We rent robot welding cells to fabricators by the month, and many of their parts have round seams. We need a floor-standing welding positioner: a powered turntable with a vertical axis, run by the robot as an extra axis.

1. Volume: 300 a year.
2. It carries 750 kg, fixture included, at a tilting moment of up to 2,450 N m.
3. It gives 1,000 N m rated and 2,500 N m peak, has a top speed of 133°/s, and makes a full turn each way from zero.
4. Play at 250 mm from the axis stays within 0.15 mm, because it shows in the seam.
5. The work face is at most 550 mm above the floor, and the floor space at most 600 x 550 mm. Nothing fixed stands above the work face, since parts overhang it.
6. Mass is at most 210 kg, for our lifting gear.
7. Our fixtures use M10 screws on eight lines 45° apart, on circles of 143, 260, 376 and 468 mm. Two 12 mm air hoses must reach them through a central opening of at least 50 mm.
8. The robot's cabinet supplies 220 V three-phase (11 A rated, 27 A peak), 24 V for a brake, and 5 V with RS-485 for position. Its two cables are 12 and 8 mm thick.
9. The welding return carries 500 A and leaves by an M8 cable lug. It must not harm the machine or make its fixed body live.
10. When power is cut, the table stops and holds against 1,000 N m. After weeks in store it still knows its angle.
11. It stands on concrete with M12 anchors, among spatter and grinding dust, and hirers treat it roughly.
12. The motor can be changed on site with the machine anchored and the fixture in place. Routine service leaves no loose cover screws to lose.

**Design reasoning**

**What an overhanging 750 kg does**

1. **The foot is anchored.** The load weighs 7,360 N, and 2,450 N m puts it 333 mm off the axis, beyond any foot that fits the floor space. On a foot of 250 mm radius it tips with 7,360 x 0.083 = 611 N m, while the machine's own weight resists with about 1,815 x 0.25 = 454 N m. Seven 14 mm holes take M12 anchors. Peak torque loads them sideways with about 2,500 / (5 x 0.235 + 2 x 0.326) = 1,370 N each.

**Turning without play, around an open centre**

2. **A hollow cycloidal reducer carries and turns the table.** A worm wheel of 150 mm radius with 0.1 mm of tooth play already gives 0.17 mm at 250 mm, and wear adds to it. The bought reducer is rated at 1,960 N m, with a 4,900 N m peak. Its own bearings take 8,820 N m of tilt, so the table needs no others.

3. **The motor hangs beside the axis, shaft upward.** Under the reducer it would block the centre. Standing on the 387 mm roof, its 177 mm length would pass the work face. Hung from a seat at 280 mm and 170 mm off the axis, it ends 103 mm above the floor.

4. **The ratio is 135:1.** Rated torque needs at least 1,000 / (9.55 x 0.8) = 131, taking 80% efficiency. Top speed allows at most 3,000 x 6 / 133 = 135. A 28-tooth gear drives a 108-tooth wheel, and the reducer adds 35:1. At 27 A the motor gives about 23.4 N m, or 23.4 x 135 x 0.8 = 2,530 N m at the table.

5. **The gears are 42CrMo4, bought at 30 HRC and hobbed last.** No quench follows to warp them. The 60-tooth sun is loaded hardest: at peak each of its three planets takes 2,500 / (35 x 0.8 x 0.06 x 3) = 496 N. Flank pressure is 475 x √(496 / (12 x 68) x 1.57) = 464 MPa, where this steel bears about 700.

**Keeping 500 A out of the bearings**

6. **The faceplate is insulated from the reducer.** It is C45, 500 mm across and 18 mm thick. A 4 mm phenolic disc lies under it, and glass-epoxy tubes and washers isolate its fifteen M8 screws.
   - At 18 kN each, friction passes 15 x 18,000 x 0.095 x 0.15 = 3,850 N m. I expect about 2,700 once the washers settle.
   - Tilt pulls the worst screw with 4 x 2,450 / (15 x 0.19) = 3,440 N, well under its preload.
   - Three 20 mm glass-epoxy dowels locate the plate and back up the friction in a crash.
   - A rubber plug, 2 mm thick, closes the pocket over each screw head. In an open pocket, 2.2 mm of metal dust on the head would reach over the sleeve's 1.5 mm rim to the live plate. The plugs are red, so that a missing one shows.

7. **The return runs down the centre.** A brush on the plate's rim would sit in the spatter. Instead, a steel tube leads from the plate to an 80 mm bronze ring, where two sprung copper contacts take 250 A each. Each feeds a 70 mm² lead at 250 / 70 = 3.6 A/mm². The ring passes the 83 mm bore of the surrounding pipe, so plate, tube and ring lift out together. A laminate block carries the outside terminal through the wall.

8. **Fixture holes over the reducer are blind.** The two inner circles have 12 mm of thread, so neither spatter nor a long screw reaches the seal. The disc also overhangs the seal.

**One casting for bath, motor bay and foot**

9. **The housing is sand-cast iron.** A weldment would need many plates, and stress relief before boring. At 300 a year one pattern and two cores give the grease bath, ribs and motor seat together. Main walls of 10 mm hold the mass down. The section through the windows sees an estimated 2.5 MPa.

10. **Soft grease fills the bath.** A lip seal on the 90 mm centre pipe keeps it out of the passage. It is filled from below until grease leaves near the top of the reducer, where a breather then goes in.

**Service with the fixture on**

11. **The motor leaves through the end window.** After the bath is drained, it drops 59 mm and slides out upright, with 3 mm over its gear and 3 mm under its tail. Side and end covers hang on keyholes, so their screws stay in the housing.
   - The brake leaves with the motor, so two lock screws first take the places of the grease nipple and drain plug. They press on the centre gear's wheel from below, at whatever angle the table stopped.
   - 1,000 N m at the table is 1,000 / 35 = 28.6 N m at the wheel. Tightened to 4 N m, each screw presses with about 4 / (0.2 x 0.01) = 2,000 N, and at a friction of 0.1 the two hold 2 x 2,000 x 0.1 x 0.122 = 48.8 N m. The gear rises 0.6 mm against its upper bearing and loads it endwise with 4,000 N. So thin a bearing takes about a quarter of its 19.6 kN static rating, 4,900 N, so the reducer's maker must confirm this load before release.
   - With the wheel locked, 24 V on the new motor's brake frees its gear to find the teeth. The lock screws come out only once that motor is screwed tight and the 24 V is off, so that its brake holds the table.

12. **The motor brings brake and encoder.** The brake holds 12 x 135 = 1,620 N m at the table, before friction helps. A lithium cell keeps the encoder's turn count. After a flat cell or motor change, an 8 mm pin between collar and plate restores zero.

13. **Cables stay clear of the centre.** They enter by one 65 x 32 mm slot, are clamped to the floor cover near the wall, and plug into two keyed sockets in the bay. None passes the turning joint.

**Making, at 300 a year**

- Housing: cast, milled from six sides, painted.
- Faceplate: flame cut, milled and phosphated; the work face is cut last, with the plate held by its own screw holes.
- Gears: turned and hobbed; the centre gear's journals are ground, and the input gear's keyway is broached.
- Centre pipe, earth tube: turned from hollow bar; the pipe's seal track is hardened and ground.
- Collector ring: turned from bronze tube.
- Contacts: sawn from copper rod and milled. Terminal tab: sawn from copper bar, drilled and nickel plated.
- Insulators: milled or turned from phenolic laminate.
- Covers and connector bracket: laser cut; only the bracket is bent.
- Gear retainer, lock screws: turned. Contact springs: coiled. Battery board: etched, assembled and varnished.
- Bought: reducer, motor, bearings, seals, rubber plugs, glass-epoxy parts, connectors and screws.

**Assembly**

1. Press in the pipe seal; lower in the centre gear with its lower bearing.
2. Lower the reducer onto its dowel, meshing the planets, and screw it down.
3. Fit the centre pipe, then dowels and disc.
4. Join tube and ring to the faceplate, lower it, and fit the insulated screws.
5. Fit the gear to the motor, and the motor through the end window.
6. Fit grease fittings, contacts, bracket, terminal and leads.
7. Close the floor, fill with grease, run warm, re-check the plate screws and plug their pockets, fit the breather, and hang the covers.

**Check against the brief**

- Volume: processes suit 300 a year; not costed.
- Payload and tilt: met; the reducer bears 8,820 N m against 2,450.
- Torque: to be tested. At the assumed 80% efficiency it comes to 1,030 N m rated and 2,530 peak, only 3% and 1% over the targets. The settled plate joint has only 8% over the peak, so re-check screw tension after a warm run.
- Speed and range: met, 133°/s and ±360°. Rated torque holds only to 89°/s.
- Play: to be tested. One arc minute in the reducer gives 0.073 mm and our two gear meshes 0.034, so about 0.11 mm.
- Size: met; work face at 483 mm, floor space 543 x 500 mm over the screw heads, nothing fixed above the face.
- Mass: estimated at 185 kg; to be weighed.
- Fixtures: met; all four circles fit.
- Hoses: the opening is 65 mm. Hoses must share the cable slot and twist with the table, so their life is to be tested.
- Supply: met by the 220 V, 11 A motor, its 24 V brake and its 5 V RS-485 encoder; the clamps fit 12 and 8 mm cables.
- Welding return: insulated only while all fifteen pocket plugs are in place; heating at 500 A to be tested, first in the terminal tab, whose pin hole leaves about 43 mm², or 500 / 43 = 11.6 A/mm². If it runs too hot, the tab must be thicker. The contacts need fresh copper paste monthly.
- Holding: met with the motor in place, 1,620 N m. With the motor out, the lock screws come to 48.8 x 35 = about 1,700 N m, which rests on the assumed friction: to be tested. Stopping a full load from top speed on the brake alone: to be tested. Stored angle: to be tested over a long storage.
- Dirt and handling: to be tested. Dust in one of the plate's screw pockets can lead welding current into the bearings and housing, so an insulating plug closes each, 0.4 mm below the work face. Its hold under heat and spatter is to be tested. The plugs are looked over at each fixture change, and a missing one is replaced before welding. Dust also falls through the open centre into the bay, where contacts and lugs are bare and live. The model has no seal round the hoses yet; one must be added before release.
- Service: cover screws, met. Motor change: to be tested on the first housing, since the motor passes the window's cast sill by only 3 mm. It also means draining the grease, and a filled machine must travel upright. The brake leaves with the motor, so both lock screws must be tight before the motor's own screws are loosened; their hold on the greased wheel is to be tested at 1,000 N m on the table.
- Casting: the cover pads and contact rails are thick for the walls that feed them, so the first casting is sectioned there.

The lock screws are loose tools, kept with the zero pin, and aren't in the model that follows. We won't release the machine for hire until they and the pocket plugs have been tried.

design.py (build123d, millimetres) builds the pieces and their assembly, and ends with product, the parts list, where each made piece names the folder of its shop programs. Its other words: bodies: what moves as one, the first standing still; joins: how the copies of a body hold; joints: a tree, each at 0 in the pose drawn; couples: gears, screws, belts and cables; cables: drawn only; order: each copy with the way it comes from, and how far; show: about six seconds of the product at work; stands: false if it is held, hung or bolted down; mounted: what a wall, door or bench holds; planet: wheels on a carrier; carries: the load of its use; yearly: how many are made in a year; spec: the ratings, loads, sizes and flows of such a product; drives: what moves each axis; tools: tool points with their payload; unit: two parts of one bought reducer or screw; tolerances: datums, sizes and fits that matter, by piece. Part 1 of 3:

FILE: design.py
"""Single-axis vertical welding positioner, 750 kg: a servo motor turns the faceplate through a spur stage and a hollow cycloidal reducer."""

import math
from functools import cache

from build123d import *


UP = (Align.CENTER, Align.CENTER, Align.MIN)
DOWN = (Align.CENTER, Align.CENTER, Align.MAX)
PITCH = {3: 0.5, 5: 0.8, 6: 1, 8: 1.25, 10: 1.5, 12: 1.75}
TAP_DRILL = {3: 2.5, 5: 4.2, 6: 5, 8: 6.8, 10: 8.5, 12: 10.2}
CLEARANCE = {3: 3.4, 5: 5.5, 6: 6.6, 8: 9, 10: 11, 12: 13.5}
WASHER = {5: (5.3, 10, 1), 6: (6.4, 12, 1.6), 8: (8.4, 16, 1.6)}  # ISO 7089: bore, outside, thickness
LOCK_WASHER, CONICAL_WASHER = {5: (5.1, 9.2, 1.2), 6: (6.1, 11.8, 1.6)}, (8.4, 18, 2)  # DIN 127 and DIN 6796 M8, pressed flat


def polar(radius, angle):
    return radius * math.cos(math.radians(angle)), radius * math.sin(math.radians(angle))


def bolt_circle(diameter, count, first=0):
    return [polar(diameter / 2, first + 360 * k / count) for k in range(count)]


def corners(dx, dy, x=0, y=0):
    return [(x + i * dx / 2, y + j * dy / 2) for i, j in ((-1, -1), (1, -1), (1, 1), (-1, 1))]


# Housing, outside. The mould parts on y = 0.
DRAFT = 1  # foot and roof fall away from the parting
SLOPE = math.tan(math.radians(DRAFT))
RIDGE_R = 200  # rounds the ridge on the parting
STOCK = 3  # on faces that are machined
FOOT_R, FOOT_HALF, FOOT_T, FOOT_CORNER, FOOT_BLEND, FOOT_EDGE, FOOT_COVE = 250, 218, 16.5, 12, 120, 3, 8
DRUM_R, BAY_HALF, BAY_END, BAY_CORNER, WAIST_BLEND = 189, 157, 291.5, 20, 40
STEP, STEP_Z, STEP_H = 9, 242, 10
ROOF_Z, ROOF_EDGE = 387, 16
COLLAR_R, COLLAR_Z, COLLAR_COVE = 178, 417, 5
LUG_W, LUG_FACE, LUG_TOP, LUG_EDGE, LUG_ANGLES = 25, 181.5, 412, 1.5, (0, 90, 270)
# Zero: with the table at -ZERO_ANGLE, and only there, an 8 x 70 pin laid in the lug's groove slides up into the faceplate
ZERO_R, ZERO_D, ZERO_GROOVE, ZERO_ANGLE = 180, 8, 22, 22.5
BADGE_W, BADGE_FACE, BADGE_Z, BADGE_TOP, BADGE_CORNER, BADGE_COVE = 84, 202, 182, 262, 10, 3
NOTCH_W, NOTCH_Z, NOTCH_R = 40, 248, 10
PAD_FACE, PAD_COVE, PAD_DRAFT = 200, 4, 1.5
ANCHOR_D = 14  # for M12 floor anchors
ANCHORS = [polar(235, a) for a in (-120, -60, 0, 60, 120)] + [(-260, 197), (-260, -197)]
ENTRY_X, ENTRY_Z, ENTRY_L, ENTRY_W, ENTRY_EDGE = -161.5, 57.5, 65, 32, 0.8

# Covers: those on the sides and the end each hang by four keyholes on M3 screws.
COVER_T, KEYHOLE_D, KEYHOLE_DROP, COVER_THREAD = 1.5, 8, 6, 9
SIDE_W, SIDE_H, SIDE_Z, SIDE_CORNER = 182, 263, 203.5, 13
SIDE_SCREWS = corners(156, 234, y=5)
END_W, END_H, END_Z, END_CORNER, END_GAP = 262, 318, 195, 13, 1
END_SEAT = BAY_END - COVER_T  # flush: with its screws three turns out, the cover clears the recess and lifts off
END_SCREWS = corners(242, 290, y=5)
FLOOR_R, FLOOR_HALF, FLOOR_END, FLOOR_CORNER, FLOOR_GAP, FLOOR_SEAT, FLOOR_HOLE = 199, 167, 285, 13, 1, 4, 3.6  # a sheet closes the foot
FLOOR_SCREWS = [polar(FLOOR_R - 6, a) for a in (-90, -30, 30, 90)] + corners(120, 2 * (FLOOR_HALF - 6), x=-200)

# Housing, inside
WALL, END_WALL, ROOF_T, ROOM_COVE = 10, 12, 13, 6
PAD_T = 14  # the side covers' pads are cored out from behind
SIDE_WINDOW, END_WINDOW, WINDOW_CORNER = (132, 212), (218, 308), 16  # the motor passes upright through the end window
CHAMBER_R, CHAMBER_WALL, DECK_TOP, DECK_T = 145, 12, 308, 14  # the grease bath
BOSS_R, BOSS_TOP, BOSS_BOTTOM, BOSS_BORE = 78, 310, 280, 100
POCKET_R, POCKET_TOP, POCKET_MOUTH = 47, 362, 80  # room for the input gear, and its way in
RIB_T, RIB_ANGLES = 10, (-45, 0, 45)
MOUNT_Z, MOTOR_Z = 277, 280  # contact guides and bracket hang from the first level, the motor from the second
MOUNT_BOSS_D, MOTOR_PAD, RAIL, BRACKET_PAD = 22, 134, (14, 52), (26, 46)
GREASE_THREAD, GREASE_DRILL = 12, 9  # M10 x 1
GREASE_IN, GREASE_DRAIN = GREASE_PORTS = (-70, -100), (70, 100)  # both in the floor of the bath; its outlet is at the top of the reducer
EARTH_SCREW_AT, LEAD_CLAMP_AT, LEAD_CLAMP_THREAD = (-200, -90), (-244, -98), 12

# Faceplate
PLATE_Z, PLATE_D, PLATE_T, PLATE_BORE, PLATE_EDGE = 483, 500, 18, 65, 0.5
RING_DS, RING_DEPTH = (105, 210, 315, 420), 0.4
FIXTURE_CIRCLES = [bolt_circle(d, 8) for d in (143, 260, 376, 468)]  # M10
BLIND_HOLES, THROUGH_HOLES = sum(FIXTURE_CIRCLES[:2], []), sum(FIXTURE_CIRCLES[2:], [])
BLIND_THREAD, BLIND_DEPTH = 12, 14.5  # the holes over the reducer are blind, so neither spatter nor a long screw reaches its seal or the insulation
PLATE_CIRCLE = 190
PLATE_SCREWS = [polar(PLATE_CIRCLE / 2, group + 20 * k) for group in (60, 180, 300) for k in range(-2, 3)]
SINK_D, SINK_DEPTH, SLEEVE_HOLE = 16.5, 14, 10
HUB_D, HUB_H, RECESS_D, RECESS_DEPTH = 120, 4, 104, 7
HUB_PLAY = 0.2  # the hub only leads the plate onto its three dowels, which locate it
DOWEL_D, DOWEL_L, DOWEL_DEPTH = 10, 20, 9
PLATE_DOWELS, PLATE_DOWEL_D, PLATE_DOWEL_DRILL = bolt_circle(PLATE_CIRCLE, 3), 20, 19.5
PLATE_DOWEL_BORE = PLATE_DOWEL_D + 0.1  # the play covers the position zones of plate and carrier, 0.05 and 0.03
ZERO_HOLE_AT = polar(ZERO_R, ZERO_ANGLE)
FIT = 0.05  # a pilot is this much under its bore

# Insulation between faceplate and carrier. The plate screws, class 12.9, are tightened to 25 N m, 18 kN each, so friction alone
# passes the peak torque, also once their G11 washers have settled. The three G11 dowels locate the plate, and back it up in a crash.
DISC_D, DISC_T, DISC_SPIGOT_D, DISC_SPIGOT_H, DISC_PLAY = 290, HUB_H, 130, 4, 0.5  # it also roofs the reducer's seal
BOLT_TUBE, G11_WASHER = (8.4, 9.8, 9.5), (10, 15, 2)  # a flange insulation set for M8: bore, outside, length
SMALL_WASHER = (8.4, 15, 1.6)  # ISO 7092 M8
SLEEVE_D, SLEEVE_BORE, SLEEVE_L = 16.4, 13.5, SINK_DEPTH - 0.2  # fills the gap round each head up to the work face, 2.4 above the head
SKIRT_BORE, SKIRT_L = 15.2, 3.8  # and covers both washers
POCKET_PLUG_T, POCKET_STEM_D, POCKET_STEM_L = 2, 5.9, 3.5  # as squeezed in place: the free plug is 0.2 wider, and ribs on its stem grip in the key socket

# Reducer of the 200C class; heights from the top of the collar. Its mounting faces suit plate and collar, and may differ from a catalogue unit's
CARRIER_Z = PLATE_Z - PLATE_T - DISC_T
CARRIER_TOP, CASE_TOP, CASE_BOTTOM, CASE_D = CARRIER_Z - COLLAR_Z, 41, -35, 346
CASE_PILOT, CASE_PILOT_DEPTH, CASE_SINK, CASE_THREAD = 296, 37, 13, 26
CASE_CIRCLE = 320
CASE_SCREWS, CASE_DOWEL_AT = bolt_circle(CASE_CIRCLE, 16, 11.25), (CASE_CIRCLE / 2, 0)
CASE_GROOVE_Z, CASE_CORD = -10, 3
MAIN_BEARING, CARRIER_D, HOLLOW_D, OUTPUT_SEAL_W = (240, 280, 16), 250, 100, 8
OUTLET_Z, OUTLET_ANGLE, OUTLET_BORE, OUTLET_SEAT_D = 31, 45, 4, 15  # grease and air leave between the upper main bearing and the seal
BREATHER_BORE = 3  # through the outlet's plug
BAY_TOP, BAY_BOTTOM, HOLD_BOTTOM, CARRIER_RECESS = 13, -17, -41, 16  # the discs lie between the first two
PINS, PIN_CIRCLE_R, PIN_D, ECCENTRIC, CYCLOID_T = 60, 133, 8, 1.5, 14
CYCLOID_ZS = {1: BAY_TOP - 0.5 - CYCLOID_T, -1: BAY_BOTTOM + 0.5}  # by the side to which the disc is thrown
CRANK_ANGLES, CRANK_BEARING, ECCENTRIC_BEARING = (0, 120, 240), (20, 42, 14), (40, 52, 14)
POST_R, POST_W, POST_SPAN = 92, 46, 30
POST_SCREWS = [polar(POST_R, a + 60 + side * POST_SPAN / 2) for a in CRANK_ANGLES for side in (-1, 1)]

# Gears
BACKLASH = 0.1
SUN_M, SUN_TEETH, PLANET_TEETH, PLANET_W = 2, 60, 34, 12
WHEEL_M, WHEEL_TEETH, PINION_TEETH = 2.5, 108, 28
CRANK_R = SUN_M * (SUN_TEETH + PLANET_TEETH) / 2
MOTOR_X = -WHEEL_M * (WHEEL_TEETH + PINION_TEETH) / 2
REDUCER_RATIO = 1 + PINS * PLANET_TEETH / SUN_TEETH
RATIO = REDUCER_RATIO * WHEEL_TEETH / PINION_TEETH
GEAR_BEARING = (105, 130, 13)  # 6821
BEARING_GRIP = 0.03  # inner rings are pressed on, outer rings slide into H7 seats
BEARING_PLAY = 0.01  # the reducer brings its own upper bearing, into which the gear slides
GEAR_Z, GEAR_L, GEAR_BORE, GEAR_NECK, GEAR_FLOAT = 298, 91, 93, 113, 0.6
WHEEL_FROM, WHEEL_TO, SUN_FROM, SUN_TO = 15, 33, 63, 76
RELIEF_D, RELIEF_H = 122, 1.5  # keeps the shoulders off the inner rings
PLANET_Z = GEAR_Z + SUN_TO - PLANET_W - COLLAR_Z
PINION_Z, PINION_L, PINION_FROM, PINION_HUB_D = MOTOR_Z + 7, 49, 24, 50  # overhung on the motor's shaft: 290 N on it at rated torque, 700 N at the peak
PINION_RECESS_D, RETAINER_D, RETAINER_T = 32, 30, 5  # retainer and draw bolt lie flush in the gear
DRAW_HEAD_D = 13.44  # ISO 10642 M6
PINION_TURN = 180 / PINION_TEETH
LEAD, REAM_STOCK = 1, 0.3  # lead-in chamfers; what a reamer takes

# Servo motor, short 130 frame, 177 long with brake and encoder; heights from its flange
MOTOR_W, MOTOR_FLANGE_T, MOTOR_PILOT, MOTOR_PILOT_H, MOTOR_THREAD = 130, 12, 110, 6, 19
MOTOR_SCREWS = bolt_circle(145, 4, 45)
MOTOR_RPM = 3000
STATOR_L, BRAKE_L, ENCODER_L, ENCODER_D, ROTOR_D, ROTOR_L = 114, 31, 32, 100, 72, 62
SHAFT_D, SHAFT_L, SHAFT_INSIDE_D, MOTOR_BEARING = 22, 50, 30, (30, 62, 16)
SHAFT_SEAL = (SHAFT_INSIDE_D, 52, 7)
KEY_W, KEY_L, KEY_Z, KEY_SUNK, KEYWAY_TO = 6, 32, 29, 3.5, 13.8  # DIN 6885 A
MOTOR_CORD, MOTOR_GROOVE_D, MOTOR_GROOVE_DEPTH = 2.5, 117, 1.9
POWER_PLUG_Z, ENCODER_PLUG_Z, PLUG_THREAD, PLUG_OUT, PLUG_ARM = -96, -161, 23, 20, 55  # M23 x 1
MOTOR_DROP = PINION_Z + PINION_L + 3 - MOTOR_Z  # lowered by this, its gear clears the pad by 3, and its tail the end window's sill by 3

# Centre pipe and earth tube
PIPE_Z, PIPE_D, PIPE_BORE, PIPE_FLANGE_D, PIPE_FLANGE_T, PIPE_PILOT_H = 278, 90, 83, 126, 5, 13
PIPE_SEAT = CARRIER_Z - CARRIER_RECESS - PIPE_Z
PIPE_SCREWS = bolt_circle(112, 6, 30)
PIPE_GROOVE_Z, PIPE_GROOVE_D, PIPE_GROOVE_W, PIPE_CORD = PIPE_SEAT - 6, 96, 3.4, 2.5
SEAL, SEAL_Z = (PIPE_D, 115, 12), 284  # DIN 3760
TUBE_Z, TUBE_D, TUBE_FLANGE_T, TUBE_THREAD = 234, 76, 8, 9.5
TUBE_L = CARRIER_Z + RECESS_DEPTH - TUBE_Z
TUBE_SCREWS = bolt_circle(90, 6, 30)
COLLECTOR_D, COLLECTOR_BORE, COLLECTOR_L, COLLECTOR_GRIP = 80, 73, 38, 0.08
COLLECTOR_LEAD, CONTACT_LEAD, CONTACT_LEAD_ANGLE = 2.5, 3, 30  # the ring comes down past contacts that have sprung 4 inward

# Earth contacts; y from the table's axis, z from the contact's
CONTACT_D, CONTACT_FRONT, CONTACT_BACK, CONTACT_FLAT, CONTACT_FLAT_TO, CONTACT_BOLT_Y = 25, 37, 104, 8.5, 70, 57
STOP_Y, STOP_SLOT_Y, STOP_SLOT_L, STOP_SLOT_W, STOP_SLOT_FLOOR = 88, 89, 12, 6.4, 8  # 4 mm of wear
GUIDE_W, GUIDE_H, GUIDE_FRONT, GUIDE_BACK, GUIDE_BORE, GUIDE_FLOOR, GUIDE_THREAD = 64, 50, 72, 154, 25.2, 134, 16
GUIDE_SCREW_DX, GUIDE_SCREW_DY, GUIDE_SCREW_Y = 44, 34, 112
GUIDE_SCREWS = corners(GUIDE_SCREW_DX, GUIDE_SCREW_DY, y=GUIDE_SCREW_Y)
CONTACT_Z = MOUNT_Z - GUIDE_H / 2
SPRING_D, SPRING_WIRE, SPRING_COILS, SPRING_FREE, SPRING_L = 22, 2.2, 6, 43, 24  # 97 N new, 77 N after 4 mm of wear
SEAT_D, SEAT_T, SEAT_SPIGOT_D, SEAT_SPIGOT_H = 24, 4, 16, 4
PRESSURE_SCREW_L = 35
LUG_70, LUG_PE = (8.4, 24, 4.5, 16.5, 55), (6.4, 12, 1, 5, 20)  # hole, palm, its thickness, barrel, reach

# Welding-return terminal; its origin lies on the wall
TERMINAL_X, TERMINAL_Y = -235.5, -(BAY_HALF + STEP)
BLOCK_L, BLOCK_H, BLOCK_T, BLOCK_SCREWS = 55, 21, 6, [(-20, 0), (20, 0)]
BUSH_L, BUSH_H, BUSH_DEPTH, BUSH_PLAY = 27, 13, 14, 1
TAB_T, TAB_OUT, TAB_HOLE, TAB_HOLE_OUT = 3, 30, 8.4, 22
TAB_IN, TAB_HOLE_IN, TAB_PIN_Y, TAB_PIN_D, TAB_PIN_L, TAB_PLAY = 44, 33, 7, 3, 12, 0.2  # the pin insulates, and the wall shuts it in
TAB_W, TAB_EDGE = 18, 1.4  # stock round-edged bar, which suits a milled slot
LUG_TURN = 35

# Connector bracket; its origin lies on the web's front face, level with its top
BRACKET_X, BRACKET_Y, BRACKET_W, BRACKET_H, BRACKET_T, BRACKET_BEND = -168, -110, 68, 142, 4, 4
BRACKET_TOP_L, BRACKET_CORNER, BRACKET_SCREW_X = 46, 5, 30
BRACKET_SCREWS = [(BRACKET_SCREW_X, -13), (BRACKET_SCREW_X, 13)]
SOCKET_Z, SOCKETS, SOCKET_THREAD, SOCKET_HOLE = -122, [(17, 0), (-17, 0)], 20, 20.5  # power, signal; M20 x 1.5
BOARD_W, BOARD_H, BOARD_T, BOARD_CORNER, BOARD_Z, BOARD_HOLE = 62, 46, 1.6, 3, -42, 3.2
BOARD_SCREWS = corners(52, 36)
PLUG_PITCH, PLUG_ROWS, PLUG_H = 2, 4, 14  # JST JWPF, sealed to IPX7
BOARD_PLUGS = {"cabinet": (-2.5, -14), "encoder": (-1.5, 15), "cell": (15, -16)}
STANDOFF_D, STANDOFF_L = 4.2, 12
HOLDER_Z, HOLDER_L, HOLDER_W, HOLDER_H, HOLDER_FLOOR, HOLDER_SCREWS = -86, 57, 17, 14, 2, [(-15, 0), (15, 0)]
CELL_D, CELL_L, CELL_ABOVE = 14.3, 50.3, 11.5  # size AA

# Cable clamps, DIN 3016: one holds the encoder's lead; two on the floor cover hold the cabinet's cables by the wall, away from the table's bore
CLAMP_W, CLAMP_BAND, CLAMP_REACH = 12, 2, 8.5  # the reach runs from the screw to the cable's skin
LEAD_D, POWER_CABLE_D, SIGNAL_CABLE_D = 7, 12, 8
FLOOR_STUDS, STUD_L = [(-50, -140), (-50, -105)], 12  # M5


def outline(points):
    """A closed outline on XZ through (diameter, z) points, to be revolved."""
    with BuildSketch(Plane.XZ) as section:
        with BuildLine():
            Polyline([(d / 2, z) for d, z in points], close=True)
        make_face()
    return section.sketch


def tube_outline(bore, outside, z0, z1):
    return outline([(bore, z0), (outside, z0), (outside, z1), (bore, z1)])


def drilled(diameter, depth):
    """A hole down from each current location."""
    Cylinder(diameter / 2, depth, align=DOWN, mode=Mode.SUBTRACT)


def drill_depth(size, thread):
    return thread + 3 * PITCH[size]


def tapped(size, thread):
    """A blind thread down from each current location."""
    drilled(size, thread)
    drilled(TAP_DRILL[size], drill_depth(size, thread))


def reamed(diameter, depth):
    """A blind H7 hole down from each current location."""
    drilled(diameter, depth)
    drilled(diameter - REAM_STOCK, depth + LEAD)


def level(points, z):
    return [(x, y, z) for x, y in points]


def from_below(points, z):
    return [Location((x, y, z), (180, 0, 0)) for x, y in points]


def shifted(points, dx=0, dy=0):
    return [(x + dx, y + dy) for x, y in points]


def gear(module, teeth):
    """Involute teeth of 20 degrees, the first on +x."""
    alpha, pitch = math.radians(20), module * teeth / 2
    base, tip, root = pitch * math.cos(alpha), pitch + module, pitch - 1.25 * module
    form = math.hypot(base, pitch * math.sin(alpha) - 1.1 * module / math.sin(alpha))
    step = 360 / teeth

    def flank(radius, middle, side):
        roll = math.acos(base / radius)
        half = (math.pi * module / 2 - BACKLASH) / (2 * pitch) + math.tan(alpha) - alpha - math.tan(roll) + roll
        return polar(radius, middle + side * math.degrees(half))

    with BuildSketch() as wheel:
        with BuildLine():
            for a in (step * k for k in range(teeth)):
                ThreePointArc(flank(form, a, -1), flank(pitch, a, -1), flank(tip, a, -1))
                ThreePointArc(flank(tip, a, -1), polar(tip, a), flank(tip, a, 1))
                ThreePointArc(flank(tip, a, 1), flank(pitch, a, 1), flank(form, a, 1))
                ThreePointArc(flank(form, a, 1), polar(root, a + step / 2), flank(form, a + step, -1))
        make_face()
    return wheel.sketch


def tip_diameter(module, teeth):
    return module * (teeth + 2)


# ---------------------------------------------------------------- housing

SIDE_PLANES = [Plane((0, side * PAD_FACE, SIDE_Z), x_dir=(-side, 0, 0), z_dir=(0, side, 0)) for side in (-1, 1)]
END_PLANE = Plane((-END_SEAT, 0, END_Z), x_dir=(0, -1, 0), z_dir=(-1, 0, 0))
TERMINAL_PLANE = Plane((TERMINAL_X, TERMINAL_Y, ENTRY_Z), x_dir=(1, 0, 0), z_dir=(0, -1, 0))
GUIDE_HOLES = [(side * x, side * y) for side in (1, -1) for x, y in GUIDE_SCREWS]
BRACKET_HOLES = shifted(BRACKET_SCREWS, BRACKET_X, BRACKET_Y)
RAILS = corners(GUIDE_SCREW_DX, 2 * GUIDE_SCREW_Y)
SMALL_BOSSES = [*GREASE_PORTS, EARTH_SCREW_AT, LEAD_CLAMP_AT]


def plan(radius, half, end, corner, blend, drafted=True):
    """Drum and bay as seen from above; a drafted end falls away from the parting."""
    with BuildSketch() as shape:
        Circle(radius)
        if drafted:
            Polygon((0, -half), (0, half), (half * SLOPE - end, half), (-end, 0), (half * SLOPE - end, -half), align=None)
        else:
            Rectangle(end, 2 * half, align=(Align.MAX, Align.CENTER))
        fillet([v for v in shape.vertices() if -radius < v.X < 0], blend)
        fillet(shape.vertices().group_by(Axis.X)[1 if drafted else 0], corner)
    return shape.sketch


def wall_plan(out, stock):
    return plan(DRUM_R + out, BAY_HALF + out, BAY_END + stock, BAY_CORNER, WAIST_BLEND - out, stock > 0)


def gable(top, bottom=-100):
    """A section across x between two levels that both fall away from the parting."""
    half = 2 * FOOT_R
    fall = half * SLOPE
    with BuildSketch(Plane.YZ) as section:
        Polygon((-half, bottom + fall), (0, bottom), (half, bottom + fall), (half, top - fall), (0, top), (-half, top - fall), align=None)
        fillet(section.vertices().sort_by(Axis.Y)[-1], RIDGE_R)
    return section.sketch


def rim(builder, above):
    """The edges round a gabled top."""
    return [e for e in builder.edges() if e.bounding_box().min.Z > above and e.bounding_box().size.X < BAY_END + DRUM_R / 2]


def side_pads(height):
    """Both cover pads, from inside the drum to this far beyond their faces."""
    inward = 60
    with BuildPart() as pads:
        for face in SIDE_PLANES:
            spread = 2 * inward * math.tan(math.radians(PAD_DRAFT))
            with BuildSketch(face.offset(-inward)):
                RectangleRounded(SIDE_W + spread, SIDE_H + spread, SIDE_CORNER + spread / 2)
            extrude(amount=inward + height, taper=PAD_DRAFT)
    return pads.part


def collar_lug():
    with BuildPart() as lug:
        with BuildSketch(Plane.YZ.offset(LUG_FACE)):
            with Locations((0, LUG_TOP)):
                RectangleRounded(LUG_W, 40, 2, align=(Align.CENTER, Align.MAX))
        extrude(amount=-WALL)
        fillet(lug.edges().group_by(Axis.X)[-1], LUG_EDGE)
    return lug.part


@cache
def housing_skin(stock=0):
    """The casting's outside, with stock on collar and pads. The pattern has a wedge of stock on the bay's end as well, for draft."""
    step_from, step_to = STEP_Z - STEP_H / 2, STEP_Z + STEP_H / 2
    with BuildPart() as upper:
        extrude(wall_plan(0, stock), ROOF_Z + 1)
        extrude(gable(ROOF_Z), 2 * BAY_END, both=True, mode=Mode.INTERSECT)
        fillet(rim(upper, ROOF_Z - ROOF_T), ROOF_EDGE)
        Cylinder(COLLAR_R, COLLAR_Z + 3 * STOCK, align=UP)
        fillet([e for e in upper.edges(Select.NEW) if e.center().Z > STEP_Z], COLLAR_COVE)
        extrude(gable(COLLAR_Z + STOCK + 2.5), 2 * BAY_END, both=True, mode=Mode.INTERSECT)
        split(bisect_by=Plane.XY.offset(step_to))
    with BuildPart() as lower:
        extrude(plan(FOOT_R - FOOT_CORNER, FOOT_HALF - FOOT_CORNER, BAY_END + 2 * FOOT_COVE + FOOT_CORNER, FOOT_CORNER, FOOT_BLEND), FOOT_T + 1)
        extrude(gable(FOOT_T), 2 * BAY_END, both=True, mode=Mode.INTERSECT)
        extrude(wall_plan(STEP, stock), step_from)
        fillet([e for e in lower.edges(Select.NEW) if e.center().Z > 1], FOOT_COVE)
        extrude(foot_plan(stock), step_from, mode=Mode.INTERSECT)
    with BuildPart() as foot:
        extrude(foot_plan(stock), FOOT_T + 1)
        extrude(gable(FOOT_T), 2 * BAY_END, both=True, mode=Mode.INTERSECT)
        fillet(rim(foot, FOOT_T / 2), FOOT_EDGE)
    with BuildPart() as skin:
        loft([Plane.XY.offset(step_from + STEP_H * k / 6) * wall_plan(STEP * (1 + math.cos(math.pi * k / 6)) / 2, stock) for k in range(7)])
        add([foot.part, lower.part, upper.part])
        add(side_pads(4 * PAD_COVE))
        fillet(skin.edges(Select.NEW), PAD_COVE)
        with Locations(*[face.offset(STOCK) for face in SIDE_PLANES]):
            Box(2 * SIDE_W, 1.2 * SIDE_H, 8 * PAD_COVE, align=UP, mode=Mode.SUBTRACT)
        for angle in LUG_ANGLES:
            add(collar_lug(), rotation=(0, 0, angle))
        with BuildPart():  # pad for the rating plate
            with BuildSketch(Plane.YZ.offset(DRUM_R - WALL)):
                with Locations((0, BADGE_Z)):
                    RectangleRounded(BADGE_W, BADGE_TOP - BADGE_Z, BADGE_CORNER, align=(Align.CENTER, Align.MIN))
            extrude(amount=3 * WALL)
            extrude(Rot(0, 0, 180) * plan(BADGE_W + WALL, BADGE_W, BADGE_FACE + STOCK, WALL, WALL), ROOF_Z, mode=Mode.INTERSECT)
        fillet(skin.edges(Select.NEW), BADGE_COVE)
    return skin.part


def foot_plan(stock):
    return plan(FOOT_R, FOOT_HALF, BAY_END + stock, FOOT_CORNER, FOOT_BLEND, stock > 0)


def floor_plan(out):
    with BuildSketch() as shape:
        Circle(FLOOR_R + out)
        RectangleRounded(FLOOR_END + out, 2 * (FLOOR_HALF + out), FLOOR_CORNER + out, align=(Align.MAX, Align.CENTER))
    return shape.sketch


def room_plan(out):
    return plan(DRUM_R + out - WALL, BAY_HALF + out - WALL, BAY_END - END_WALL, BAY_CORNER - WALL, WAIST_BLEND + WALL - out)


@cache
def gear_case():
    """What hangs from the roof: the wall of the grease bath, with the pads under it."""
    underside, as_cast = DECK_TOP - DECK_T, MOUNT_Z - STOCK
    with BuildPart() as case:
        with Locations((0, 0, underside)):
            Cylinder(CHAMBER_R + CHAMBER_WALL, ROOF_Z - underside, align=UP)
        with Locations((MOTOR_X, 0, underside)):
            Cylinder(POCKET_R + WALL, ROOF_Z - underside, align=UP)
        fillet([e for e in case.edges().filter_by(Axis.Z) if abs(e.center().Y) > 1], 2 * ROOM_COVE)
        with BuildSketch(Plane.XY.offset(underside)):  # a shelf ties the motor pad to the bay's walls
            with Locations((BRACKET_X + BRACKET_SCREW_X, 0)):
                Rectangle(BRACKET_PAD[0] + 4 * ROOM_COVE, 2 * BAY_HALF)
            for x, y in (EARTH_SCREW_AT, LEAD_CLAMP_AT):
                SlotCenterPoint(((x + MOTOR_X) / 2, y / 2), (x, y), MOUNT_BOSS_D + 2 * ROOM_COVE)
            for angle in RIB_ANGLES:
                with Locations(Rot(0, 0, angle)):
                    Rectangle(DRUM_R, RIB_T + 2 * ROOM_COVE, align=(Align.MIN, Align.CENTER))
        extrude(amount=WALL)
        with BuildSketch(Plane.XY.offset(underside)):
            with Locations((MOTOR_X, 0)):
                RectangleRounded(MOTOR_PAD + 2 * ROOM_COVE, MOTOR_PAD + 2 * ROOM_COVE, 3 * ROOM_COVE)
        extrude(amount=DECK_T)
        with BuildSketch(Plane.XY.offset(MOTOR_Z - STOCK)):
            with Locations((MOTOR_X, 0)):
                RectangleRounded(MOTOR_PAD, MOTOR_PAD, 2 * ROOM_COVE)
        extrude(amount=underside - MOTOR_Z + STOCK)
        with BuildSketch(Plane.XY.offset(BOSS_BOTTOM)):
            Circle(BOSS_R)
        extrude(amount=underside - BOSS_BOTTOM)
        with BuildSketch(Plane.XY.offset(as_cast)):
            with Locations((BRACKET_X + BRACKET_SCREW_X, BRACKET_Y)):
                RectangleRounded(*BRACKET_PAD, ROOM_COVE)
            with Locations(*RAILS):
                RectangleRounded(*RAIL, ROOM_COVE)
            with Locations(*SMALL_BOSSES):
                Circle(MOUNT_BOSS_D / 2)
        extrude(amount=underside - as_cast)
        deck = case.faces().sort_by(SortBy.AREA).filter_by(lambda f: abs(f.center().Z - underside) < 0.01)[-1]
        fillet(deck.inner_wires().edges(), STOCK)
        with BuildSketch(Plane.XY.offset(underside)):  # ribs lead the tilting moment into the walls
            with Locations((BRACKET_X + BRACKET_SCREW_X, 0)):
                Rectangle(RIB_T, 2 * BAY_HALF)
            for angle in RIB_ANGLES:
                with Locations(Rot(0, 0, angle)):
                    Rectangle(DRUM_R, RIB_T, align=(Align.MIN, Align.CENTER))
        extrude(amount=ROOF_Z - underside)
    return case.part


@cache
def housing_room(beyond=2 * STOCK):
    """The room that the main core leaves, open below and at three windows."""
    with BuildPart() as room:
        extrude(room_plan(0), ROOF_Z - ROOF_T)
        fillet(room.edges().group_by(Axis.Z)[-1], ROOM_COVE)
        with BuildPart() as below:
            extrude(Plane.XY.offset(-beyond) * room_plan(STEP), STEP_Z - WALL + beyond)
            fillet(below.edges().group_by(Axis.Z)[-1], ROOM_COVE)
        with BuildPart() as behind_pads:
            with Locations((0, 0, SIDE_Z)):
                Box(SIDE_W - 2 * WALL, 2 * (PAD_FACE - PAD_T), SIDE_H - 2 * WALL)
            fillet(behind_pads.edges(), ROOM_COVE)
        add(gear_case(), mode=Mode.SUBTRACT)
        for face, size, depth in [(SIDE_PLANES[0], SIDE_WINDOW, 4 * WALL), (SIDE_PLANES[1], SIDE_WINDOW, 4 * WALL), (END_PLANE, END_WINDOW, 2 * WALL)]:
            with BuildSketch(face.offset(beyond)):
                RectangleRounded(*size, WINDOW_CORNER)
            extrude(amount=-depth - beyond)
    return room.part


@cache
def gear_chamber(beyond=2 * STOCK):
    """The room that the upper core leaves, with cored holes for the centre bearing and the input gear."""
    with BuildPart() as chamber:
        with Locations((0, 0, DECK_TOP)):
            Cylinder(CHAMBER_R, COLLAR_Z + beyond - DECK_TOP, align=UP)
        fillet(chamber.edges().group_by(Axis.Z)[0], STOCK)
        with BuildPart():
            with Locations((MOTOR_X, 0, DECK_TOP)):
                pocket = Cylinder(POCKET_R, POCKET_TOP - DECK_TOP, align=UP)
            fillet(pocket.edges().filter_by(GeomType.CIRCLE), STOCK)
        with Locations((0, 0, DECK_TOP)):
            Cylinder(BOSS_R, BOSS_TOP + STOCK - DECK_TOP, align=UP, mode=Mode.SUBTRACT)
        with Locations((0, 0, BOSS_BOTTOM)):
            Cylinder(BOSS_BORE / 2 - STOCK, POCKET_TOP - BOSS_BOTTOM, align=UP)
        for diameter, floor in ((SEAL[1], SEAL_Z), (GEAR_BEARING[1], GEAR_Z)):  # the core is stepped like the seats
            with BuildPart() as seat:
                with Locations((0, 0, floor + STOCK)):
                    Cylinder(diameter / 2 - STOCK, POCKET_TOP - floor, align=UP)
                fillet(seat.edges().group_by(Axis.Z)[0], STOCK)
        with Locations((MOTOR_X, 0, MOTOR_Z - STOCK)):
            Cylinder(POCKET_MOUTH / 2 - STOCK, DECK_TOP + WALL - MOTOR_Z, align=UP)
    return chamber.part


CENTRE_BORES = [(GEAR_BEARING[1], GEAR_Z), (RELIEF_D, GEAR_Z - RELIEF_H), (SEAL[1], SEAL_Z), (BOSS_BORE, BOSS_BOTTOM)]  # diameter, floor
MOTOR_BORES = [(MOTOR_GROOVE_D, MOTOR_GROOVE_DEPTH), (MOTOR_PILOT, MOTOR_PILOT_H + 1), (POCKET_MOUTH, DECK_TOP - MOTOR_Z)]  # diameter, depth


def lead_in(diameter, size=LEAD):
    """A chamfer on the mouth of a bore that goes down from each current location."""
    Cone(diameter / 2, diameter / 2 + size, size, align=DOWN, mode=Mode.SUBTRACT)


def make_housing():
    with BuildPart() as housing:
        add(housing_skin())
        add([housing_room(), gear_chamber()], mode=Mode.SUBTRACT)
        # From above: the reducer's seat, and the seats of the centre gear's bearing and the lip seal
        split(bisect_by=Plane.XY.offset(COLLAR_Z), keep=Keep.BOTTOM)
        with Locations((0, 0, COLLAR_Z)):
            drilled(CASE_PILOT, CASE_PILOT_DEPTH)
            lead_in(CASE_PILOT, 1.5 * LEAD)
        with Locations(*level(CASE_SCREWS, COLLAR_Z)):
            tapped(12, CASE_THREAD)
        with Locations((*CASE_DOWEL_AT, COLLAR_Z)):
            reamed(DOWEL_D, DOWEL_DEPTH)
        with BuildSketch(Plane.XY.offset(COLLAR_Z)):
            SlotCenterPoint((ZERO_R + ZERO_D, 0), (ZERO_R, 0), ZERO_D)
        extrude(amount=-ZERO_GROOVE, mode=Mode.SUBTRACT)
        with Locations((0, 0, BOSS_TOP)):
            Cylinder(BOSS_R + 1, STOCK + 1, align=UP, mode=Mode.SUBTRACT)
            lead_in(GEAR_BEARING[1])
            for diameter, floor in CENTRE_BORES:
                drilled(diameter, BOSS_TOP - floor)
        with Locations((0, 0, GEAR_Z - RELIEF_H)):
            lead_in(SEAL[1])
        # From below: the seats of all that hangs inside
        with BuildSketch(Plane.XY.offset(MOUNT_Z)):
            add(plan(DRUM_R - 1.5 * WALL, BAY_HALF - 1.5 * WALL, BAY_END - 2 * END_WALL, WALL, WAIST_BLEND))
        extrude(amount=-2 * STOCK, mode=Mode.SUBTRACT)
        with Locations(*from_below([(MOTOR_X, 0)], MOTOR_Z)):
            Box(MOTOR_PAD + 2, MOTOR_PAD + 2, STOCK, align=UP, mode=Mode.SUBTRACT)
            for diameter, depth in MOTOR_BORES:
                drilled(diameter, depth)
        with Locations(*from_below([(MOTOR_X, 0)], MOTOR_Z + MOTOR_BORES[1][1])):
            lead_in(POCKET_MOUTH)
        with Locations(*from_below(shifted(MOTOR_SCREWS, MOTOR_X), MOTOR_Z)):
            tapped(8, MOTOR_THREAD)
        with Locations(*from_below(GUIDE_HOLES + BRACKET_HOLES + [EARTH_SCREW_AT], MOUNT_Z)):
            tapped(6, GUIDE_THREAD)
        with Locations(*from_below([LEAD_CLAMP_AT], MOUNT_Z)):
            tapped(5, LEAD_CLAMP_THREAD)
        with Locations(*from_below(GREASE_PORTS, MOUNT_Z)):
            drilled(10, GREASE_THREAD)
            drilled(GREASE_DRILL, DECK_TOP - MOUNT_Z)
        extrude(floor_plan(FLOOR_GAP), FLOOR_SEAT, mode=Mode.SUBTRACT)
        with Locations(*from_below(FLOOR_SCREWS, FLOOR_SEAT)):
            tapped(3, COVER_THREAD)
        with Locations(*level(ANCHORS, FOOT_T + FOOT_COVE)):
            drilled(ANCHOR_D, FOOT_T + FOOT_COVE)
        # From the sides: seats of the covers, cable entry and terminal
        for face in SIDE_PLANES:
            with Locations(face):
                Box(SIDE_W + WALL, SIDE_H + WALL, 2 * STOCK, align=UP, mode=Mode.SUBTRACT)
                with Locations(*SIDE_SCREWS):
                    tapped(3, COVER_THREAD)
        with BuildSketch(END_PLANE):
            RectangleRounded(END_W + 2 * END_GAP, END_H + 2 * END_GAP, END_CORNER + END_GAP)
        extrude(amount=WALL, mode=Mode.SUBTRACT)
        with Locations(END_PLANE), Locations(*END_SCREWS):
            tapped(3, COVER_THREAD - 1)
        with BuildSketch(TERMINAL_PLANE):
            SlotOverall(BUSH_L + BUSH_PLAY, BUSH_H + BUSH_PLAY)
            with Locations((ENTRY_X - TERMINAL_X, 0)):
                SlotOverall(ENTRY_L, ENTRY_W)
            with Locations(*BLOCK_SCREWS):
                Circle(5 / 2)
        extrude(amount=WALL + 1, both=True, mode=Mode.SUBTRACT)
        for depth, way in ((0, -1), (WALL, 1)):  # both edges of the cable entry are broken
            with BuildSketch(TERMINAL_PLANE.offset(-depth)):
                with Locations((ENTRY_X - TERMINAL_X, 0)):
                    SlotOverall(ENTRY_L + 2 * ENTRY_EDGE, ENTRY_W + 2 * ENTRY_EDGE)
            extrude(amount=way * ENTRY_EDGE, taper=45, mode=Mode.SUBTRACT)
        with BuildSketch(Plane.YZ.offset(DRUM_R + 0.5)):
            with Locations((0, NOTCH_Z)):
                RectangleRounded(NOTCH_W, NOTCH_W, NOTCH_R, align=(Align.CENTER, Align.MIN))
        extrude(amount=2 * WALL, mode=Mode.SUBTRACT)
        with Locations((BADGE_FACE, 0, STEP_Z)):
            Box(WALL, 2 * BADGE_W, 2 * BADGE_W, align=(Align.MIN, Align.CENTER, Align.CENTER), mode=Mode.SUBTRACT)
    return housing.part


# ---------------------------------------------------------------- covers


def cover(width, height, corner, screws):
    with BuildPart() as sheet:
        with BuildSketch():
            RectangleRounded(width, height, corner)
            with Locations(*screws):
                SlotCenterPoint((0, -KEYHOLE_DROP / 2), (0, 0), CLEARANCE[3], mode=Mode.SUBTRACT)
            with Locations(*shifted(screws, dy=-KEYHOLE_DROP)):
                Circle(KEYHOLE_D / 2, mode=Mode.SUBTRACT)
        extrude(amount=COVER_T)
    return sheet.part


def make_side_cover():
    return cover(SIDE_W, SIDE_H, SIDE_CORNER, SIDE_SCREWS)


def make_end_cover():
    return cover(END_W, END_H, END_CORNER, END_SCREWS)


STUD_HOLES = [(x, -y) for x, y in FLOOR_STUDS]  # the floor cover goes in upside down


def make_floor_cover():
    with BuildPart() as sheet:
        extrude(floor_plan(0), COVER_T)
        with Locations(*level(FLOOR_SCREWS, COVER_T)):
            drilled(FLOOR_HOLE, COVER_T)
        with Locations(*level(STUD_HOLES, COVER_T)):
            drilled(5, COVER_T)
    return sheet.part


# ---------------------------------------------------------------- faceplate and its insulation

HUB_FACE = -PLATE_T - HUB_H


def make_faceplate():
    """Its origin lies in the work face."""
    with BuildPart() as plate:
        Cylinder(PLATE_D / 2, PLATE_T, align=DOWN)
        Cylinder((HUB_D - HUB_PLAY) / 2, -HUB_FACE, align=DOWN)
        drilled(PLATE_BORE, -HUB_FACE)
        with Locations(*from_below([(0, 0)], HUB_FACE)):
            drilled(RECESS_D, RECESS_DEPTH)
        chamfer(plate.edges().filter_by(GeomType.CIRCLE).filter_by(lambda e: e.radius > HUB_D or e.center().Z in (0, HUB_FACE)), PLATE_EDGE)
        for d in RING_DS:  # centring rings
            revolve(outline([(d - 2 * RING_DEPTH, 0), (d, -RING_DEPTH), (d + 2 * RING_DEPTH, 0)]), mode=Mode.SUBTRACT)
        with Locations(*THROUGH_HOLES):
            drilled(10, PLATE_T)
        with Locations(*BLIND_HOLES):
            drilled(10, BLIND_THREAD)
            drilled(TAP_DRILL[10], BLIND_DEPTH)
        with Locations(*PLATE_SCREWS):
            drilled(SLEEVE_HOLE, PLATE_T)
            drilled(SINK_D, SINK_DEPTH)
        with Locations(*from_below(TUBE_SCREWS, HUB_FACE + RECESS_DEPTH)):
            tapped(5, TUBE_THREAD)
        with Locations(*from_below(PLATE_DOWELS, -PLATE_T)):
            drilled(PLATE_DOWEL_BORE, DOWEL_DEPTH)
            drilled(PLATE_DOWEL_DRILL, DOWEL_DEPTH + LEAD)
        with Locations(*from_below([ZERO_HOLE_AT], -PLATE_T)):
            reamed(ZERO_D, DOWEL_DEPTH)
    return plate.part


def make_insulating_disc():
    """Pilots the faceplate on the carrier and keeps the welding current out of the bearings."""
    with BuildPart() as disc:
        Cylinder(DISC_D / 2, DISC_T, align=UP)
        Cylinder((DISC_SPIGOT_D - FIT) / 2, DISC_SPIGOT_H, align=DOWN)
        with Locations((0, 0, DISC_T)):
            drilled(HUB_D, DISC_T + DISC_SPIGOT_H)
        chamfer(disc.edges().group_by(Axis.Z)[0].sort_by(SortBy.RADIUS)[-1], PLATE_EDGE)
        with Locations(*level(PLATE_SCREWS, DISC_T)):
            drilled(SLEEVE_HOLE + DISC_PLAY, DISC_T)
        with Locations(*level(PLATE_DOWELS, DISC_T)):
            drilled(PLATE_DOWEL_D + DISC_PLAY, DISC_T)
    return disc.part


SLEEVE_PROFILE = [(SLEEVE_D - 0.6, 0), (SLEEVE_D, 0.5), (SLEEVE_D, SLEEVE_L)]


def turned(profile, bore):
    """A section from a profile that runs from end to end, and a plain bore."""
    return outline([(bore, profile[0][1]), *profile, (bore, profile[-1][1])])


def make_insulating_sleeve():
    """Lines a counterbore and keeps its washers captive; it bears no load."""
    with BuildPart() as sleeve:
        revolve(turned(SLEEVE_PROFILE, SLEEVE_BORE))
        with Locations(*from_below([(0, 0)], 0)):
            drilled(SKIRT_BORE, SKIRT_L)
    return sleeve.part


@cache
def make_pocket_plug():
    """Lies on a plate screw's head and keeps metal dust from bridging the sleeve; its origin lies on the head."""
    with BuildPart() as plug:
        Cylinder(SLEEVE_BORE / 2, POCKET_PLUG_T, align=UP)
        Cylinder(POCKET_STEM_D / 2, POCKET_STEM_L, align=DOWN)
    return plug.part


# ---------------------------------------------------------------- gears

JOURNAL_D, JOURNAL_L = GEAR_BEARING[0] + BEARING_GRIP, GEAR_BEARING[2]
UPPER_JOURNAL_D = GEAR_BEARING[0] - BEARING_PLAY
WHEEL_D, SUN_D, PINION_D = tip_diameter(WHEEL_M, WHEEL_TEETH), tip_diameter(SUN_M, SUN_TEETH), tip_diameter(WHEEL_M, PINION_TEETH)
HUB_PROFILE = [(JOURNAL_D - 2 * LEAD, 0), (JOURNAL_D, LEAD), (JOURNAL_D, JOURNAL_L), (GEAR_NECK, JOURNAL_L)]
HUB_PROFILE += [(GEAR_NECK, GEAR_L - JOURNAL_L), (UPPER_JOURNAL_D, GEAR_L - JOURNAL_L), (UPPER_JOURNAL_D, GEAR_L - LEAD), (UPPER_JOURNAL_D - 2 * LEAD, GEAR_L)]


def make_centre_gear():
    """The hollow double gear: the motor drives its wheel, and its sun drives the reducer's three planets."""
    with BuildPart() as double:
        revolve(turned(HUB_PROFILE, GEAR_BORE))
        extrude(Plane.XY.offset(WHEEL_FROM) * gear(WHEEL_M, WHEEL_TEETH), WHEEL_TO - WHEEL_FROM)
        extrude(Plane.XY.offset(SUN_FROM) * gear(SUN_M, SUN_TEETH), SUN_TO - SUN_FROM)
        with Locations((0, 0, GEAR_L)):
            drilled(GEAR_BORE, GEAR_L)
    return double.part


PINION_PROFILE = [(PINION_HUB_D - 2 * LEAD, 0), (PINION_HUB_D, LEAD), (PINION_HUB_D, PINION_FROM)]


def make_input_gear():
    with BuildPart() as pinion:
        revolve(turned(PINION_PROFILE, 0))
        extrude(Plane.XY.offset(PINION_FROM) * gear(WHEEL_M, PINION_TEETH), PINION_L - PINION_FROM)
        with Locations((0, 0, PINION_L)):
            drilled(SHAFT_D, PINION_L)
            drilled(PINION_RECESS_D, RETAINER_T)
        with Locations(*from_below([(0, 0)], 0)):
            lead_in(SHAFT_D, LEAD / 2)
        Box(KEYWAY_TO, KEY_W, PINION_L, align=(Align.MIN, Align.CENTER, Align.MIN), mode=Mode.SUBTRACT)
    return pinion.part


def make_gear_retainer():
    with BuildPart() as retainer:
        revolve(tube_outline(CLEARANCE[6], RETAINER_D, 0, RETAINER_T))
        with Locations((0, 0, RETAINER_T)):
            lead_in(CLEARANCE[6], (DRAW_HEAD_D - CLEARANCE[6]) / 2)
    return retainer.part

# ---------------------------------------------------------------- centre pipe and welding return

PIPE_L, PIPE_LEAD = PIPE_SEAT + PIPE_FLANGE_T, 4
PIPE_PROFILE = [(PIPE_D - 3, 0), (PIPE_D, PIPE_LEAD), (PIPE_D, PIPE_SEAT - PIPE_PILOT_H), (HOLLOW_D - FIT - 2 * LEAD, PIPE_SEAT - PIPE_PILOT_H), (HOLLOW_D - FIT, PIPE_SEAT - PIPE_PILOT_H + LEAD),
                (HOLLOW_D - FIT, PIPE_SEAT), (PIPE_FLANGE_D, PIPE_SEAT), (PIPE_FLANGE_D, PIPE_L)]


def make_centre_pipe():
    """Turns with the carrier and keeps the grease out of the passage; the lip seal runs on its lower end."""
    with BuildPart() as pipe:
        revolve(turned(PIPE_PROFILE, PIPE_BORE))
        revolve(tube_outline(PIPE_GROOVE_D, PIPE_FLANGE_D, PIPE_GROOVE_Z - PIPE_GROOVE_W / 2, PIPE_GROOVE_Z + PIPE_GROOVE_W / 2), mode=Mode.SUBTRACT)
        with Locations(*level(PIPE_SCREWS, PIPE_L)):
            drilled(CLEARANCE[5], PIPE_FLANGE_T)
    return pipe.part


TUBE_SEAT_D, TUBE_FLANGE_Z = COLLECTOR_BORE + COLLECTOR_GRIP, TUBE_L - TUBE_FLANGE_T
TUBE_PROFILE = [(TUBE_SEAT_D - LEAD, 0), (TUBE_SEAT_D, 2 * LEAD), (TUBE_SEAT_D, COLLECTOR_L), (TUBE_D, COLLECTOR_L), (TUBE_D, TUBE_FLANGE_Z), (RECESS_D - 2 * FIT, TUBE_FLANGE_Z), (RECESS_D - 2 * FIT, TUBE_L - LEAD / 2),
                (RECESS_D - 2 * FIT - LEAD, TUBE_L)]


def make_earth_tube():
    """Leads the welding current from the faceplate down through the centre pipe, without touching it."""
    with BuildPart() as tube:
        revolve(turned(TUBE_PROFILE, PLATE_BORE))
        with Locations(*level(TUBE_SCREWS, TUBE_L)):
            drilled(CLEARANCE[5], TUBE_FLANGE_T)
    return tube.part


COLLECTOR_PROFILE = [(COLLECTOR_D - 2 * COLLECTOR_LEAD, 0), (COLLECTOR_D, 2 * COLLECTOR_LEAD), (COLLECTOR_D, COLLECTOR_L)]
CONTACT_LEAD_H = CONTACT_LEAD / math.tan(math.radians(CONTACT_LEAD_ANGLE))


def make_collector_ring():
    with BuildPart() as ring:
        revolve(turned(COLLECTOR_PROFILE, COLLECTOR_BORE))
    return ring.part


def across(y):
    """A plane square to the contacts' axis, looking toward the table's axis."""
    return Plane.XZ.offset(-y)


def make_earth_contact():
    with BuildPart() as contact:
        with BuildSketch(across(CONTACT_BACK)):
            Circle(CONTACT_D / 2)
        extrude(amount=CONTACT_BACK - CONTACT_FRONT)
        Cylinder(COLLECTOR_D / 2, CONTACT_D, mode=Mode.SUBTRACT)
        with Locations((0, 0, CONTACT_D / 2 - CONTACT_LEAD_H)):
            Cone(COLLECTOR_D / 2, COLLECTOR_D / 2 + 2 * CONTACT_LEAD, 2 * CONTACT_LEAD_H, align=UP, mode=Mode.SUBTRACT)
        with Locations((0, CONTACT_FLAT_TO, -CONTACT_FLAT)):  # seat of the cable lug
            Box(CONTACT_D, CONTACT_FLAT_TO, CONTACT_D, align=(Align.CENTER, Align.MAX, Align.MAX), mode=Mode.SUBTRACT)
        with Locations((0, CONTACT_BOLT_Y, CONTACT_D / 2)):
            drilled(8, CONTACT_D)
        with BuildSketch(Plane.XY.offset(-STOP_SLOT_FLOOR)):  # the stop screw keeps it from turning and ends its travel
            with Locations((0, STOP_SLOT_Y)):
                SlotOverall(STOP_SLOT_L, STOP_SLOT_W, rotation=90)
        extrude(amount=-CONTACT_D, mode=Mode.SUBTRACT)
    return contact.part


def make_contact_guide():
    with BuildPart() as guide:
        with Locations((0, GUIDE_FRONT, 0)):
            Box(GUIDE_W, GUIDE_BACK - GUIDE_FRONT, GUIDE_H, align=(Align.CENTER, Align.MIN, Align.CENTER))
        with Locations(across(GUIDE_FRONT)):
            drilled(GUIDE_BORE, GUIDE_FLOOR - GUIDE_FRONT)
            lead_in(GUIDE_BORE)
            drilled(10, GUIDE_BACK - GUIDE_FRONT)
        with Locations(*level(GUIDE_SCREWS, GUIDE_H / 2)):
            drilled(CLEARANCE[6], GUIDE_H)
        with Locations((0, STOP_Y, 0)):
            drilled(6, GUIDE_H)
    return guide.part


def make_contact_spring():
    return make_washer(SPRING_D - 2 * SPRING_WIRE, SPRING_D, SPRING_L)


SEAT_PROFILE = [(SEAT_SPIGOT_D - 2 * LEAD, SEAT_T + SEAT_SPIGOT_H), (SEAT_SPIGOT_D, SEAT_T + SEAT_SPIGOT_H - LEAD), (SEAT_SPIGOT_D, SEAT_T), (SEAT_D, SEAT_T), (SEAT_D, 0)]


def make_spring_seat():
    with BuildPart() as seat:
        revolve(turned(SEAT_PROFILE, 0))
    return seat.part


def make_terminal_block():
    """Its bush passes through the wall, so that the tab touches no iron."""
    with BuildPart() as block:
        Box(BLOCK_L, BLOCK_H, BLOCK_T, align=UP)
        with BuildSketch():
            SlotOverall(BUSH_L, BUSH_H)
        extrude(amount=-BUSH_DEPTH)
        with BuildSketch():
            SlotOverall(TAB_W + TAB_PLAY, TAB_T + TAB_PLAY)
        extrude(amount=BUSH_DEPTH, both=True, mode=Mode.SUBTRACT)
        with Locations(*level(BLOCK_SCREWS, BLOCK_T)):
            drilled(CLEARANCE[5], BLOCK_T)
        with Locations((0, 0, -TAB_PIN_Y)):
            Cylinder(TAB_PIN_D / 2, BUSH_H, rotation=(90, 0, 0), mode=Mode.SUBTRACT)
    return block.part


TAB_HOLES = [(-TAB_HOLE_OUT, TAB_HOLE), (TAB_PIN_Y, TAB_PIN_D + TAB_PLAY), (TAB_HOLE_IN, TAB_HOLE)]  # y, diameter; the outer two take M8 lugs


def make_terminal_tab():
    with BuildPart() as tab:
        with BuildSketch():
            with Locations((0, -TAB_OUT)):
                Rectangle(TAB_W, TAB_OUT + TAB_IN, align=(Align.CENTER, Align.MIN))
            for y, diameter in TAB_HOLES:
                with Locations((0, y)):
                    Circle(diameter / 2, mode=Mode.SUBTRACT)
        extrude(amount=TAB_T)
        fillet(tab.edges().filter_by(Axis.Y), TAB_EDGE)
    return tab.part


# ---------------------------------------------------------------- bracket and board

BOARD_CENTRE, HOLDER_CENTRE, SOCKET_CENTRE = (Plane((0, 0, z), x_dir=(0, -1, 0), z_dir=(-1, 0, 0)) for z in (BOARD_Z, HOLDER_Z, SOCKET_Z))


def make_connector_bracket():
    """Its sockets look along the wall, so the cabinet's cables reach them in one wide loop from their clamps."""
    t, h = BRACKET_T, BRACKET_H
    with BuildPart() as bracket:
        with BuildSketch(Plane.XZ) as section:
            Polygon((0, 0), (0, -h), (t, -h), (t, -t), (BRACKET_TOP_L, -t), (BRACKET_TOP_L, 0), align=None)
            fillet([v for v in section.vertices() if (v.X, v.Y) == (0, 0)], BRACKET_BEND + t)
            fillet([v for v in section.vertices() if (v.X, v.Y) == (t, -t)], BRACKET_BEND)
        extrude(amount=BRACKET_W / 2, both=True)
        fillet(bracket.edges().filter_by(Axis.X).group_by(Axis.Z)[0] + bracket.edges().filter_by(Axis.Z).group_by(Axis.X)[-1], BRACKET_CORNER)
        with Locations(*BRACKET_SCREWS):
            drilled(CLEARANCE[6], t)
        with Locations(SOCKET_CENTRE), Locations(*SOCKETS):
            drilled(SOCKET_HOLE, t)
        with Locations(BOARD_CENTRE), Locations(*BOARD_SCREWS):
            drilled(STANDOFF_D, t)
        with Locations(HOLDER_CENTRE), Locations(*HOLDER_SCREWS):
            drilled(3, t)
    return bracket.part


def make_battery_board():
    """Passes the encoder's lines through, guards them, and feeds the turn counter from the cell."""
    with BuildPart() as board:
        with BuildSketch():
            RectangleRounded(BOARD_W, BOARD_H, BOARD_CORNER)
            with Locations(*BOARD_SCREWS):
                Circle(BOARD_HOLE / 2, mode=Mode.SUBTRACT)
        extrude(amount=BOARD_T)
    return board.part


# ---------------------------------------------------------------- the bought reducer; origins in its mounting face, but for discs and planets in their undersides, on their own axes

CRANKS = [polar(CRANK_R, a) for a in CRANK_ANGLES]
CRANK_BEARING_ZS = (BAY_TOP, BAY_BOTTOM - CRANK_BEARING[2])
MAIN_BEARING_ZS = (BAY_TOP, BAY_BOTTOM - MAIN_BEARING[2])
CASE_GROOVE_D = CASE_PILOT - 1.6 * CASE_CORD
UPPER_BEARING_Z = GEAR_Z + GEAR_L + GEAR_FLOAT - JOURNAL_L
OUTLET_SEAT = Plane((*polar(CASE_D / 2 - LEAD, OUTLET_ANGLE), OUTLET_Z), x_dir=(0, 0, 1), z_dir=(*polar(1, OUTLET_ANGLE), 0))


def make_reducer_case():
    pilot, seat = CASE_PILOT - FIT, MAIN_BEARING[1]
    with BuildPart() as case:
        revolve(outline([(seat, CASE_BOTTOM), (pilot - 2 * LEAD, CASE_BOTTOM), (pilot, CASE_BOTTOM + LEAD), (pilot, 0), (CASE_D, 0), (CASE_D, CASE_TOP - LEAD), (CASE_D - 2 * LEAD, CASE_TOP), (seat, CASE_TOP),
                         (seat, BAY_TOP), (2 * PIN_CIRCLE_R, BAY_TOP), (2 * PIN_CIRCLE_R, BAY_BOTTOM), (seat, BAY_BOTTOM)]))
        revolve(tube_outline(CASE_GROOVE_D, CASE_D, CASE_GROOVE_Z - 0.7 * CASE_CORD, CASE_GROOVE_Z + 0.7 * CASE_CORD), mode=Mode.SUBTRACT)
        with Locations(*level(bolt_circle(2 * PIN_CIRCLE_R, PINS), BAY_TOP - 0.5)):
            Cylinder(PIN_D / 2, BAY_TOP - BAY_BOTTOM - 1, align=DOWN)
        with Locations(*level(CASE_SCREWS, CASE_TOP)):
            drilled(CLEARANCE[12], CASE_TOP)
            drilled(20, CASE_SINK)
        with BuildSketch():  # the dowel only clocks the case, so its hole is a radial slot
            with Locations(CASE_DOWEL_AT):
                SlotCenterToCenter(1, DOWEL_D + 2 * FIT)
        extrude(amount=DOWEL_L - DOWEL_DEPTH + 1, mode=Mode.SUBTRACT)
        with Locations(OUTLET_SEAT):
            Cylinder(OUTLET_SEAT_D / 2, 2 * LEAD, align=UP, mode=Mode.SUBTRACT)
            drilled(10, GREASE_THREAD)
            drilled(OUTLET_BORE, (CASE_D - seat) / 2)
    return case.part


def posts(play=0):
    with BuildSketch() as three:
        for a in CRANK_ANGLES:
            SlotArc(Edge.make_circle(POST_R, start_angle=a + 60 - POST_SPAN / 2, end_angle=a + 60 + POST_SPAN / 2), POST_W + 2 * play)
    return three.sketch


CARRIER_THREAD, PIPE_THREAD, POST_THREAD, POST_SINK = 20, 10, 20, 13
CARRIER_DOWEL_DEPTH = (DOWEL_L - DISC_T) / 2


def make_reducer_carrier():
    shoulder, floor = BAY_TOP + MAIN_BEARING[2], CARRIER_TOP - CARRIER_RECESS
    with BuildPart() as carrier:
        revolve(outline([(HOLLOW_D, BAY_TOP), (MAIN_BEARING[0], BAY_TOP), (MAIN_BEARING[0], shoulder), (CARRIER_D, shoulder), (CARRIER_D, CARRIER_TOP), (DISC_SPIGOT_D, CARRIER_TOP), (DISC_SPIGOT_D, floor),
                         (HOLLOW_D + 2 * LEAD, floor), (HOLLOW_D, floor - 2 * LEAD)]))
        extrude(Plane.XY.offset(BAY_BOTTOM) * posts(), BAY_TOP - BAY_BOTTOM, dir=(0, 0, 1))
        with Locations(*from_below(CRANKS, BAY_TOP)):
            drilled(*CRANK_BEARING[1:])
        with Locations(*level(PLATE_SCREWS, CARRIER_TOP)):
            tapped(8, CARRIER_THREAD)
        with Locations(*level(PIPE_SCREWS, floor)):
            tapped(5, PIPE_THREAD)
        with Locations(*level(PLATE_DOWELS, CARRIER_TOP)):
            drilled(PLATE_DOWEL_D, CARRIER_DOWEL_DEPTH)
        with Locations(*from_below(POST_SCREWS, BAY_BOTTOM)):
            tapped(12, POST_THREAD + 2)
    return carrier.part
